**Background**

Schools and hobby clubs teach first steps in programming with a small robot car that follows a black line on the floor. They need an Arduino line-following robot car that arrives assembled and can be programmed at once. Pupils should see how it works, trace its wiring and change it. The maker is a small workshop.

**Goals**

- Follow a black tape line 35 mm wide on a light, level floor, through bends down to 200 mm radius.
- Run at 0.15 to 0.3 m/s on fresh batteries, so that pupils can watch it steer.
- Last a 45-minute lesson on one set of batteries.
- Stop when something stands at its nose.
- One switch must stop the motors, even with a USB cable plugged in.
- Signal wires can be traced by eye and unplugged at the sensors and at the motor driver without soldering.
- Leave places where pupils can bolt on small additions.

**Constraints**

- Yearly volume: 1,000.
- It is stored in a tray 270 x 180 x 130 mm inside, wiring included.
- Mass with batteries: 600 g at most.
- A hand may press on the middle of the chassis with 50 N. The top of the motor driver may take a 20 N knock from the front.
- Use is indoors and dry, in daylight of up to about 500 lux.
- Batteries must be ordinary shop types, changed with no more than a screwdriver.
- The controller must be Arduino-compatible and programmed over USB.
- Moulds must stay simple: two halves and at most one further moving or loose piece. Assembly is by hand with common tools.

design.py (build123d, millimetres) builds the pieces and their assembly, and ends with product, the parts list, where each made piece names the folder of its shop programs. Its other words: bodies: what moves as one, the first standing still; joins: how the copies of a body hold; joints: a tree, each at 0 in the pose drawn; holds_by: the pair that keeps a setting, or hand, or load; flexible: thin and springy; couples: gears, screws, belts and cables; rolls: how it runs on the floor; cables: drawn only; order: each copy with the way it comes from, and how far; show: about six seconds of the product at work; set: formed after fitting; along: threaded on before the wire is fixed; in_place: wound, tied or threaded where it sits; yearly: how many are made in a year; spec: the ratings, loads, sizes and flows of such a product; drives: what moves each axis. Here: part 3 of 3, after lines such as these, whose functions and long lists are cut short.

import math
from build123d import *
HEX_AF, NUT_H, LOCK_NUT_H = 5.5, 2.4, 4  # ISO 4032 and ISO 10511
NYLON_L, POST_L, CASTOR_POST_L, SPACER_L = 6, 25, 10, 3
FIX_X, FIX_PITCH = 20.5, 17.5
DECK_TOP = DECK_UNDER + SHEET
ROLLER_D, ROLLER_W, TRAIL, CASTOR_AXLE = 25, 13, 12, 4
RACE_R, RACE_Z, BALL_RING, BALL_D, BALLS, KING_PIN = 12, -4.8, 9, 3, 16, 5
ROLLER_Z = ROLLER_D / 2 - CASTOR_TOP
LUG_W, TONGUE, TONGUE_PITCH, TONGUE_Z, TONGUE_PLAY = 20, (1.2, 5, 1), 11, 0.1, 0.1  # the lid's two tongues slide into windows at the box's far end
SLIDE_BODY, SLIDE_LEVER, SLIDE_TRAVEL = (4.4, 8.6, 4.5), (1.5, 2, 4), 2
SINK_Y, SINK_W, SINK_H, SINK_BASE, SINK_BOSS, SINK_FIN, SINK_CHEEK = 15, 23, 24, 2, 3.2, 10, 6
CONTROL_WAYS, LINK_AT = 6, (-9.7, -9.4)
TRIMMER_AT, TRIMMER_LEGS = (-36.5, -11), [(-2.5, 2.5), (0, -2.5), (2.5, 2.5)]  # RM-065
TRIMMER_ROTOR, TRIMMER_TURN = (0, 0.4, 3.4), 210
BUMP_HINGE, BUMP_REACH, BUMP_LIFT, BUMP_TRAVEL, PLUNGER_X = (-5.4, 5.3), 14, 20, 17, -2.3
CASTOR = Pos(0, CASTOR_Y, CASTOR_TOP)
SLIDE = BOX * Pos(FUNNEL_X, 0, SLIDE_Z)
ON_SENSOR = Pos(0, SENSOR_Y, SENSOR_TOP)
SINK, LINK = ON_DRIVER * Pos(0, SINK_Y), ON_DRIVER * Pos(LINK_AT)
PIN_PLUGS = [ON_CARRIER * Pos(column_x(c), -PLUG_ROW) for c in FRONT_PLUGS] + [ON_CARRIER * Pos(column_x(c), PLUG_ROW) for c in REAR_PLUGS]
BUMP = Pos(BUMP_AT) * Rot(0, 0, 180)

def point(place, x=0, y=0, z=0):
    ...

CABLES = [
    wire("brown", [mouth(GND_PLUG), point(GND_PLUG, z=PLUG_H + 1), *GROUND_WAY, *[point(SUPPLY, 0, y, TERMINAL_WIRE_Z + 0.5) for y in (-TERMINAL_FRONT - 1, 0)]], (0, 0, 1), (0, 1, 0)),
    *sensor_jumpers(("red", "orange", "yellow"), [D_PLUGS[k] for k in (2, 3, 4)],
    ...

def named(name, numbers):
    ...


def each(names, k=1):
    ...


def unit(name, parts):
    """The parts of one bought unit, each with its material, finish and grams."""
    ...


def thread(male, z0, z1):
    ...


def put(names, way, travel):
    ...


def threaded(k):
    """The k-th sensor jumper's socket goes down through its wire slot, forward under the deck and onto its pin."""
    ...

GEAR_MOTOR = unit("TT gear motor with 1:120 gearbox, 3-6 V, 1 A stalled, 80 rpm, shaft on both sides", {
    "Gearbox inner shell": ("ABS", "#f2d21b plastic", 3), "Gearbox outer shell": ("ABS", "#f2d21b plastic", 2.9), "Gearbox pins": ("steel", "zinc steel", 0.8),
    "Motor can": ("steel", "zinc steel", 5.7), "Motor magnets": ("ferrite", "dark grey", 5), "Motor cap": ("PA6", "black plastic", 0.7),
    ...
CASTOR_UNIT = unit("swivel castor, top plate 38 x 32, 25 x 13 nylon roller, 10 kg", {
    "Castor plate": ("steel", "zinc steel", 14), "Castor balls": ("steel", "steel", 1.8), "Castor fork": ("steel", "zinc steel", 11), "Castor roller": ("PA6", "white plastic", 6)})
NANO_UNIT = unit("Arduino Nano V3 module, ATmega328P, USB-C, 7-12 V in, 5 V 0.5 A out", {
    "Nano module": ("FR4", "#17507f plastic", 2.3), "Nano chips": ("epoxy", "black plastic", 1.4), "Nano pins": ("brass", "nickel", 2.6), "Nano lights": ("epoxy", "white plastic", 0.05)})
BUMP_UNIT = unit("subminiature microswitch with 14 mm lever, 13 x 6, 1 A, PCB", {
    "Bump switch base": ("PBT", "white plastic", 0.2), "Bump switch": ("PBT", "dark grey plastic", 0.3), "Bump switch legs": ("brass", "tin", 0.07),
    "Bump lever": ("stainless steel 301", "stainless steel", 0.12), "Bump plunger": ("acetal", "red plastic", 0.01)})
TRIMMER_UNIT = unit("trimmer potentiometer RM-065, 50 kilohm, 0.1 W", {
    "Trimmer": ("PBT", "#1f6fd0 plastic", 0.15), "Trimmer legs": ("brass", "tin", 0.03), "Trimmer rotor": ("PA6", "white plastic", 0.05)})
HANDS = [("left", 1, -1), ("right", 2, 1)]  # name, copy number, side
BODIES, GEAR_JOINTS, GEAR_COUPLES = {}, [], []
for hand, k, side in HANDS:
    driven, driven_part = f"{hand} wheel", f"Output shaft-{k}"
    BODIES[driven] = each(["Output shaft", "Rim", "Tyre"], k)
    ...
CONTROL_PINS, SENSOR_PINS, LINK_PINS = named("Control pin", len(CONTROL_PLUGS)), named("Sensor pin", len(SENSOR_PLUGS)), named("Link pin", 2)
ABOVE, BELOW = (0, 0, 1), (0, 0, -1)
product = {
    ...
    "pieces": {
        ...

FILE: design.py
        **unit("terminal block, 3 poles, pcb 5.00 mm, 300 V, 10 A", {"Supply terminal": ("PA6", "#1673c8 plastic", 0.8), "Supply clamps": ("brass", "nickel", 1.8)}),
        **unit("upright pin strip, 6 ways, 2.54 mm pitch, 3 A", {"Control header": ("PBT", "black plastic", 0.12), "Control pin": ("brass", "tin", 0.04)}),
        **unit("upright pin strip, 2 ways, 2.54 mm pitch, 3 A", {"Link header": ("PBT", "black plastic", 0.04), "Link pin": ("brass", "tin", 0.04)}),
        **unit("shorting jumper, 2 ways, 2.54 mm pitch, 3 A", {"Link shunt": ("PBT", "black plastic", 0.1)}),
        **unit("upright pin strip, 9 ways, 2.54 mm pitch, 3 A", {"Sensor header": ("PBT", "black plastic", 0.18), "Sensor pin": ("brass", "tin", 0.04)}),
        **unit("socket strip, 15 ways, 2.54 mm pitch, 8.5 mm high, 3 A", {"Socket strip": ("PBT", "black plastic", 0.6), "Socket contacts": ("phosphor bronze", "tin", 0.12)}),
        **unit("jumper plug, male, 1 way, 2.54 mm, 1 A", {"Pin plug": ("brass, tinned, in a housing", "dark grey plastic", 0.13)}),
        **unit("jumper plug, female, 1 way, 2.54 mm, 1 A", {"Socket plug": ("PBT", "black plastic", 0.12)}),
        **unit("TCRT5000 reflective optical sensor, 20 mA", {"Line sensor": ("PC", "black plastic", 0.2), "Line optics": ("epoxy on tinned steel leads", "#27408b plastic", 0.2)}),
        **unit("74HC14 hex Schmitt inverter, SOIC-14, 2-6 V", {"Logic chip": ("epoxy", "black plastic", 0.1), "Logic legs": ("copper", "tin", 0.02)}),
        **unit("infrared phototransistor 3 mm, 940 nm", {"Receiver": ("epoxy", "#15172b plastic", 0.05), "Receiver leads": ("steel, tinned", "tin", 0.1)}),
        **unit("infrared LED 3 mm, 940 nm, 20 mA", {"Emitter": ("epoxy", "clear", 0.05), "Emitter leads": ("steel, tinned", "tin", 0.1)}),
        "Tie wire": {"bought": "tie wire 1.2 mm, PVC-covered, 220 mm", "material": "steel wire in PVC", "finish": "#c9b4bb plastic", "grams": 0.7, "flexible": True},
        "Motor screw": {"bought": "ISO7045 M3x30"},
        "Carrier screw": {"bought": "ISO7045 M3x14"},
        **{name: {"bought": "ISO7045 M3x12"} for name in ("Driver screw", "Sensor screw")},
        "Deck screw": {"bought": "ISO7045 M3x8"},
        "Castor screw": {"bought": "ISO7045 M3x6"},
        "Sink screw": {"bought": "ISO7045 M3x5"},
        "Holder screw": {"bought": "ISO10642 M3x20", "finish": "zinc steel"},
        **{name: {"bought": "ISO4032 M3"} for name in ("Driver nut", "Carrier nut")},
        **{name: {"bought": "ISO10511 M3"} for name in ("Motor nut", "Holder nut")},
        "Wave washer": {"bought": "DIN137 M3"},
        "Lid screw": {"bought": "TAPPING 2.2x8"},
        "Sink pin": {"bought": "knurled solder pin 1 x 7, tinned brass", "material": "brass", "finish": "tin", "grams": 0.05},
        "Nylon screw": {"bought": "nylon pan head screw M3 x 14", "material": "PA6", "finish": "white plastic", "grams": 0.17, "threads": [thread(True, 0, -14)]},
        "Nylon nut": {"bought": "nylon hexagon nut M3", "material": "PA6", "finish": "white plastic", "grams": 0.05, "threads": [thread(False, 0, NUT_H)]},
        "Nylon standoff": {"bought": "hexagon standoff M3 x 6, tapped through, 5.5 across flats, nylon", "material": "PA6", "finish": "white plastic", "grams": 0.13,
                           "threads": [thread(False, 0, NYLON_L)]},
        "Castor standoff": {"bought": "hexagon standoff M3 x 10, female-female, 5.5 across flats, brass", "material": "brass", "finish": "brass", "grams": 1.8,
                            "threads": [thread(False, 0, CASTOR_POST_L / 2), thread(False, CASTOR_POST_L, CASTOR_POST_L / 2)]},
        "Sensor post": {"bought": "hexagon standoff M3 x 25, female-female, 5.5 across flats, nickel-plated brass", "material": "brass", "finish": "nickel", "grams": 4.6,
                        "threads": [thread(False, 0, 8), thread(False, POST_L, POST_L - 8)]},
        "Spacer": {"bought": "round spacer M3 x 3, bore 3.2, outside 6, nylon", "material": "PA6", "finish": "white plastic", "grams": 0.07},
    },
    "bodies": {"chassis": ["Deck-1"], **BODIES, "castor fork": ["Castor fork-1"], "castor roller": ["Castor roller-1"],
               "bump lever": ["Bump lever-1", "Bump plunger-1"], "power slider": ["Power slider-1"], "trimmer rotor": ["Trimmer rotor-1"]},
    "joins": [
        *[[f"Rim-{k}", f"Output shaft-{k}", "press"] for k in (1, 2)],
        *[[f"Rim-{k}", f"Tyre-{k}", "press"] for k in (1, 2)],  # stretched over the rim
        *[[pin, "Heat sink-1", "press"] for pin in named("Sink pin", 2)],
        *[[part, "Driver board-1", "solder"] for part in ("Bridge frame-1", "Thermal leads-1", "MOSFET-1", *named("Sink pin", 2), *named("Capacitor", 2), *named("Motor clamps", 2), "Supply clamps-1", *CONTROL_PINS, *LINK_PINS)],
        *[[part, "Carrier board-1", "solder"] for part in named("Socket contacts", 2) + named("Pin plug", len(PIN_PLUGS)) + ["Supply diode-1"]],
        *[[part, "Sensor board-1", "solder"] for part in named("Line optics", 5) + SENSOR_PINS + each(["Logic legs", "Trimmer legs", "Receiver leads", "Emitter leads", "Bump switch legs"])],
        *[[f"Socket plug-{k}", pin, "press"] for k, pin in enumerate(CONTROL_PINS + SENSOR_PINS, 1)],  # plugged on: a sprung contact grips the pin
        *[["Link shunt-1", pin, "press"] for pin in LINK_PINS],  # plugged on likewise
        *[["Nano pins-1", strip, "press"] for strip in named("Socket strip", 2)],  # plugged in: sprung contacts grip the pins
        *[[f"Socket contacts-{k}", f"Socket strip-{k}", "press"] for k in (1, 2)],
        *[[mask, "Sensor board-1", "glue"] for mask in named("Light mask", 2)],  # self-adhesive
        ["Thermal switch-1", "Heat sink-1", "glue"],  # heat-conducting glue
        *[[cell, "Cell holder-1", "snap"] for cell in named("AA cell", 4)],
        ["Battery box-1", "Power switch-1", "stake"],
        ["Tie wire-1", "Battery box-1", "tie"], ["Tie wire-1", "Deck-1", "tie"],
    ],
    "joints": [
        *GEAR_JOINTS,
        {"name": "castor swivel", "type": "hinge", "on": "chassis", "moves": "castor fork", "at": list(point(CASTOR, z=RACE_Z)), "axis": [0, 0, 1]},
        {"name": "castor roller", "type": "hinge", "on": "castor fork", "moves": "castor roller", "at": list(point(CASTOR, 0, TRAIL, ROLLER_Z)), "axis": [1, 0, 0]},
        {"name": "bump lever", "type": "hinge", "on": "chassis", "moves": "bump lever", "at": list(point(BUMP, *BUMP_HINGE)), "axis": [0, 0, -1], "range": [0, BUMP_TRAVEL]},
        {"name": "power slider", "type": "slide", "on": "chassis", "moves": "power slider", "at": list(point(SLIDE, z=SLIDE_BODY[2])), "axis": [0, 1, 0], "range": [0, SLIDE_TRAVEL]},
        {"name": "trimmer", "type": "hinge", "on": "chassis", "moves": "trimmer rotor", "at": list(point(ON_SENSOR * Pos(TRIMMER_AT), *TRIMMER_ROTOR)), "axis": [0, 0, 1],
         "range": [-TRIMMER_TURN / 2, TRIMMER_TURN / 2], "holds_by": ["Trimmer rotor-1", "Trimmer-1"]},
    ],
    "couples": GEAR_COUPLES,
    # A 6 ohm motor gives 0.17 N m an ampere and 80 rpm free at 6 V. Both stalled, behind the bridge's 1.8 V and 0.9 ohm of cells and fuse, each takes 0.54 A
    "drives": [{"joint": f"{hand} wheel", "by": each(["Motor can", "Armature"], k), "rated": 0.04, "peak": 0.09, "speed": 345, "brake": False} for hand, k, side in HANDS],
    "rolls": {"along": [0, -1, 0], "wheels": [["left wheel", "Tyre-1"], ["right wheel", "Tyre-2"], ["castor roller", "Castor roller-1"]]},
    "cables": CABLES,
    "order": [
        {"put": ["Deck-1"]},
        put(named("Motor bracket", (2, 3)), ABOVE, 30),
        # Each motor is pinned to its outer bracket by the upper screw and slid in from the side. The notch locates it, and it hangs by itself,
        # kept level by the deck above it; one hand then holds each nut in a spanner while the other drives its screw
        *[step for hand, k, side in HANDS for step in (
            {"group": f"{hand} drive", "steps": [{"put": each(GEAR_MOTOR, k)}, put([f"Motor bracket-{3 * k - 2}"], (side, 0, 0), 10),
                                                 put([f"Motor screw-{2 * k}"], (side, 0, 0), 32)]},
            put([f"@{hand} drive"], (side, 0, 0), 35),
            {"put": [f"Motor nut-{2 * k}"], "path": [[-side * 5.5, 0, 0], [0, 0, -30]]},
            put([f"Motor screw-{2 * k - 1}"], (side, 0, 0), 32),
            put([f"Motor nut-{2 * k - 1}"], (-side, 0, 0), 6))],
        {"group": "castor", "steps": [{"put": each(CASTOR_UNIT)}, put(named("Castor standoff", 4), ABOVE, 10),
                                      put(named("Wave washer", 4), BELOW, 10), put(named("Castor screw", 4), BELOW, 10)]},
        put(["@castor"], BELOW, 30),
        put(named("Wave washer", range(5, 9)), ABOVE, 10),
        put(named("Deck screw", 4), ABOVE, 10),
        put(named("Spacer", range(3, 7)), ABOVE, 15),
        {"group": "bridge", "steps": [{"put": ["Heat sink-1"]}, put(named("Sink pin", 2), BELOW, 10),
                                      put(each(["Bridge chip", "Bridge frame"]), (0, -1, 0), 15), put(["Sink screw-1"], (0, -1, 0), 10),
                                      put(each(["Thermal switch", "Thermal leads"]), (1, 0, 0), 10)]},
        {"group": "driver", "steps": [
            {"put": ["Driver board-1"]},
            *[put(each(["Capacitor", "Capacitor seat"], k), ABOVE, 10) for k in (1, 2)],
            *[put(parts, ABOVE, 10) for parts in (["MOSFET-1"], ["Control header-1", *CONTROL_PINS], ["Link header-1", *LINK_PINS], ["Link shunt-1"], each(["Supply terminal", "Supply clamps"]),
                                                 each(["Motor terminal", "Motor clamps"], 1), each(["Motor terminal", "Motor clamps"], 2), ["@bridge"])]]},
        put(["@driver"], ABOVE, 15),
        put(named("Driver nut", 4), ABOVE, 15),
        put(named("Driver screw", 4), BELOW, 15),
        {"group": "holder", "steps": [{"put": each(["Cell holder", "Cell contacts"])}, put(named("Holder screw", 2), BELOW, 35), put(named("Spacer", 2), ABOVE, 20)]},
        put(["@holder"], BELOW, 25),
        put(named("Holder nut", 2), ABOVE, 15),
        {"group": "box", "steps": [
            {"put": ["Battery box-1"]}, put(each(["Power switch", "Power slider"]), BELOW, 25), put(each(["Battery", "Battery clip"]), BELOW, 25),
            {"put": ["Battery lid-1"], "path": [[TONGUE[0] + TONGUE_PLAY, 0, 0], [0, 0, -20]]}, put(["Lid screw-1"], BELOW, 25)]},
        put(["@box"], ABOVE, 15),
        {"put": ["Tie wire-1"], "in_place": "tied"},
        put(["Nylon screw-1"], BELOW, 20),
        put(["Nylon standoff-1"], ABOVE, 15),
        {"group": "carrier", "steps": [  # the jumpers' pins and the box's twin lead are soldered in here; the jumpers' other ends hang free
            {"put": ["Carrier board-1"]},
            put(["Supply diode-1"], ABOVE, 10),
            *[put(each(["Socket strip", "Socket contacts"], k), ABOVE, 10) for k in (1, 2)],
            *[put([plug], ABOVE, 10) for plug in named("Pin plug", len(PIN_PLUGS))],
            put(["Carrier screw-1"], ABOVE, 20),
            put(["Nylon standoff-2"], BELOW, 15),
            put(each(NANO_UNIT), ABOVE, 20)]},
        put(["@carrier"], ABOVE, 20),
        put(["Nylon nut-1"], ABOVE, 10),
        put(["Carrier nut-1"], BELOW, 10),
        {"group": "sensor", "steps": [
            {"put": ["Sensor board-1"]},
            put(each(["Logic chip", "Logic legs"]), ABOVE, 10),
            *[put(each(["Line sensor", "Line optics"], k), BELOW, 10) for k in range(1, 6)],
            *[put(parts, ABOVE, 10) for parts in (["Sensor header-1", *SENSOR_PINS], each(TRIMMER_UNIT), each(BUMP_UNIT), each(["Receiver", "Receiver leads"]),
                                                 each(["Emitter", "Emitter leads"]), named("Light mask", 2))],
            put(named("Sensor screw", 2), BELOW, 15),
            put(named("Nylon standoff", (3, 4)), ABOVE, 15),
            put(named("Sensor post", 2), ABOVE, 10)]},
        put(["@sensor"], BELOW, 20),
        put(named("Deck screw", (5, 6)), ABOVE, 10),
        *[threaded(k) for k in (3, 2, 1, 0, 4, 5, 6, 7, 8)],  # from the middle outward, gripped from the open front
        *[put([plug], ABOVE, 10) for plug in named("Socket plug", CONTROL_WAYS)],
        *[step for hand, k, side in HANDS for step in (
            {"group": f"{hand} wheel", "steps": [{"put": [f"Rim-{k}"]}, put([f"Tyre-{k}"], (side, 0, 0), 30)]},
            put([f"@{hand} wheel"], (side, 0, 0), 15))],
        put(named("AA cell", 4), BELOW, 20),
    ],
    "show": [  # it steers by the difference of its wheels' speeds
        {"move": {"power slider": SLIDE_TRAVEL}, "seconds": 0.4},
        {"light": True, "seconds": 0.3},
        {"move": {"roll": 200, "castor swivel": 25}, "seconds": 1.1},
        {"move": {"roll": 400, "castor swivel": -25}, "seconds": 1.1},
        {"move": {"roll": 550, "castor swivel": 0}, "seconds": 0.9},
        {"move": {"bump lever": BUMP_TRAVEL}, "seconds": 0.4},
        {"move": {"bump lever": 0}, "seconds": 0.6},
        {"move": {"roll": 800}, "seconds": 1.3},
    ],
    "spec": {"grams": 500, "volts": 9, "loads": [
        {"on": "Deck-1", "newtons": 50, "way": list(BELOW), "at": [0, -FIX_X, DECK_TOP]},
        {"on": "Heat sink-1", "newtons": 20, "way": [0, 1, 0], "at": list(point(SINK, z=SINK_H))}]},
}
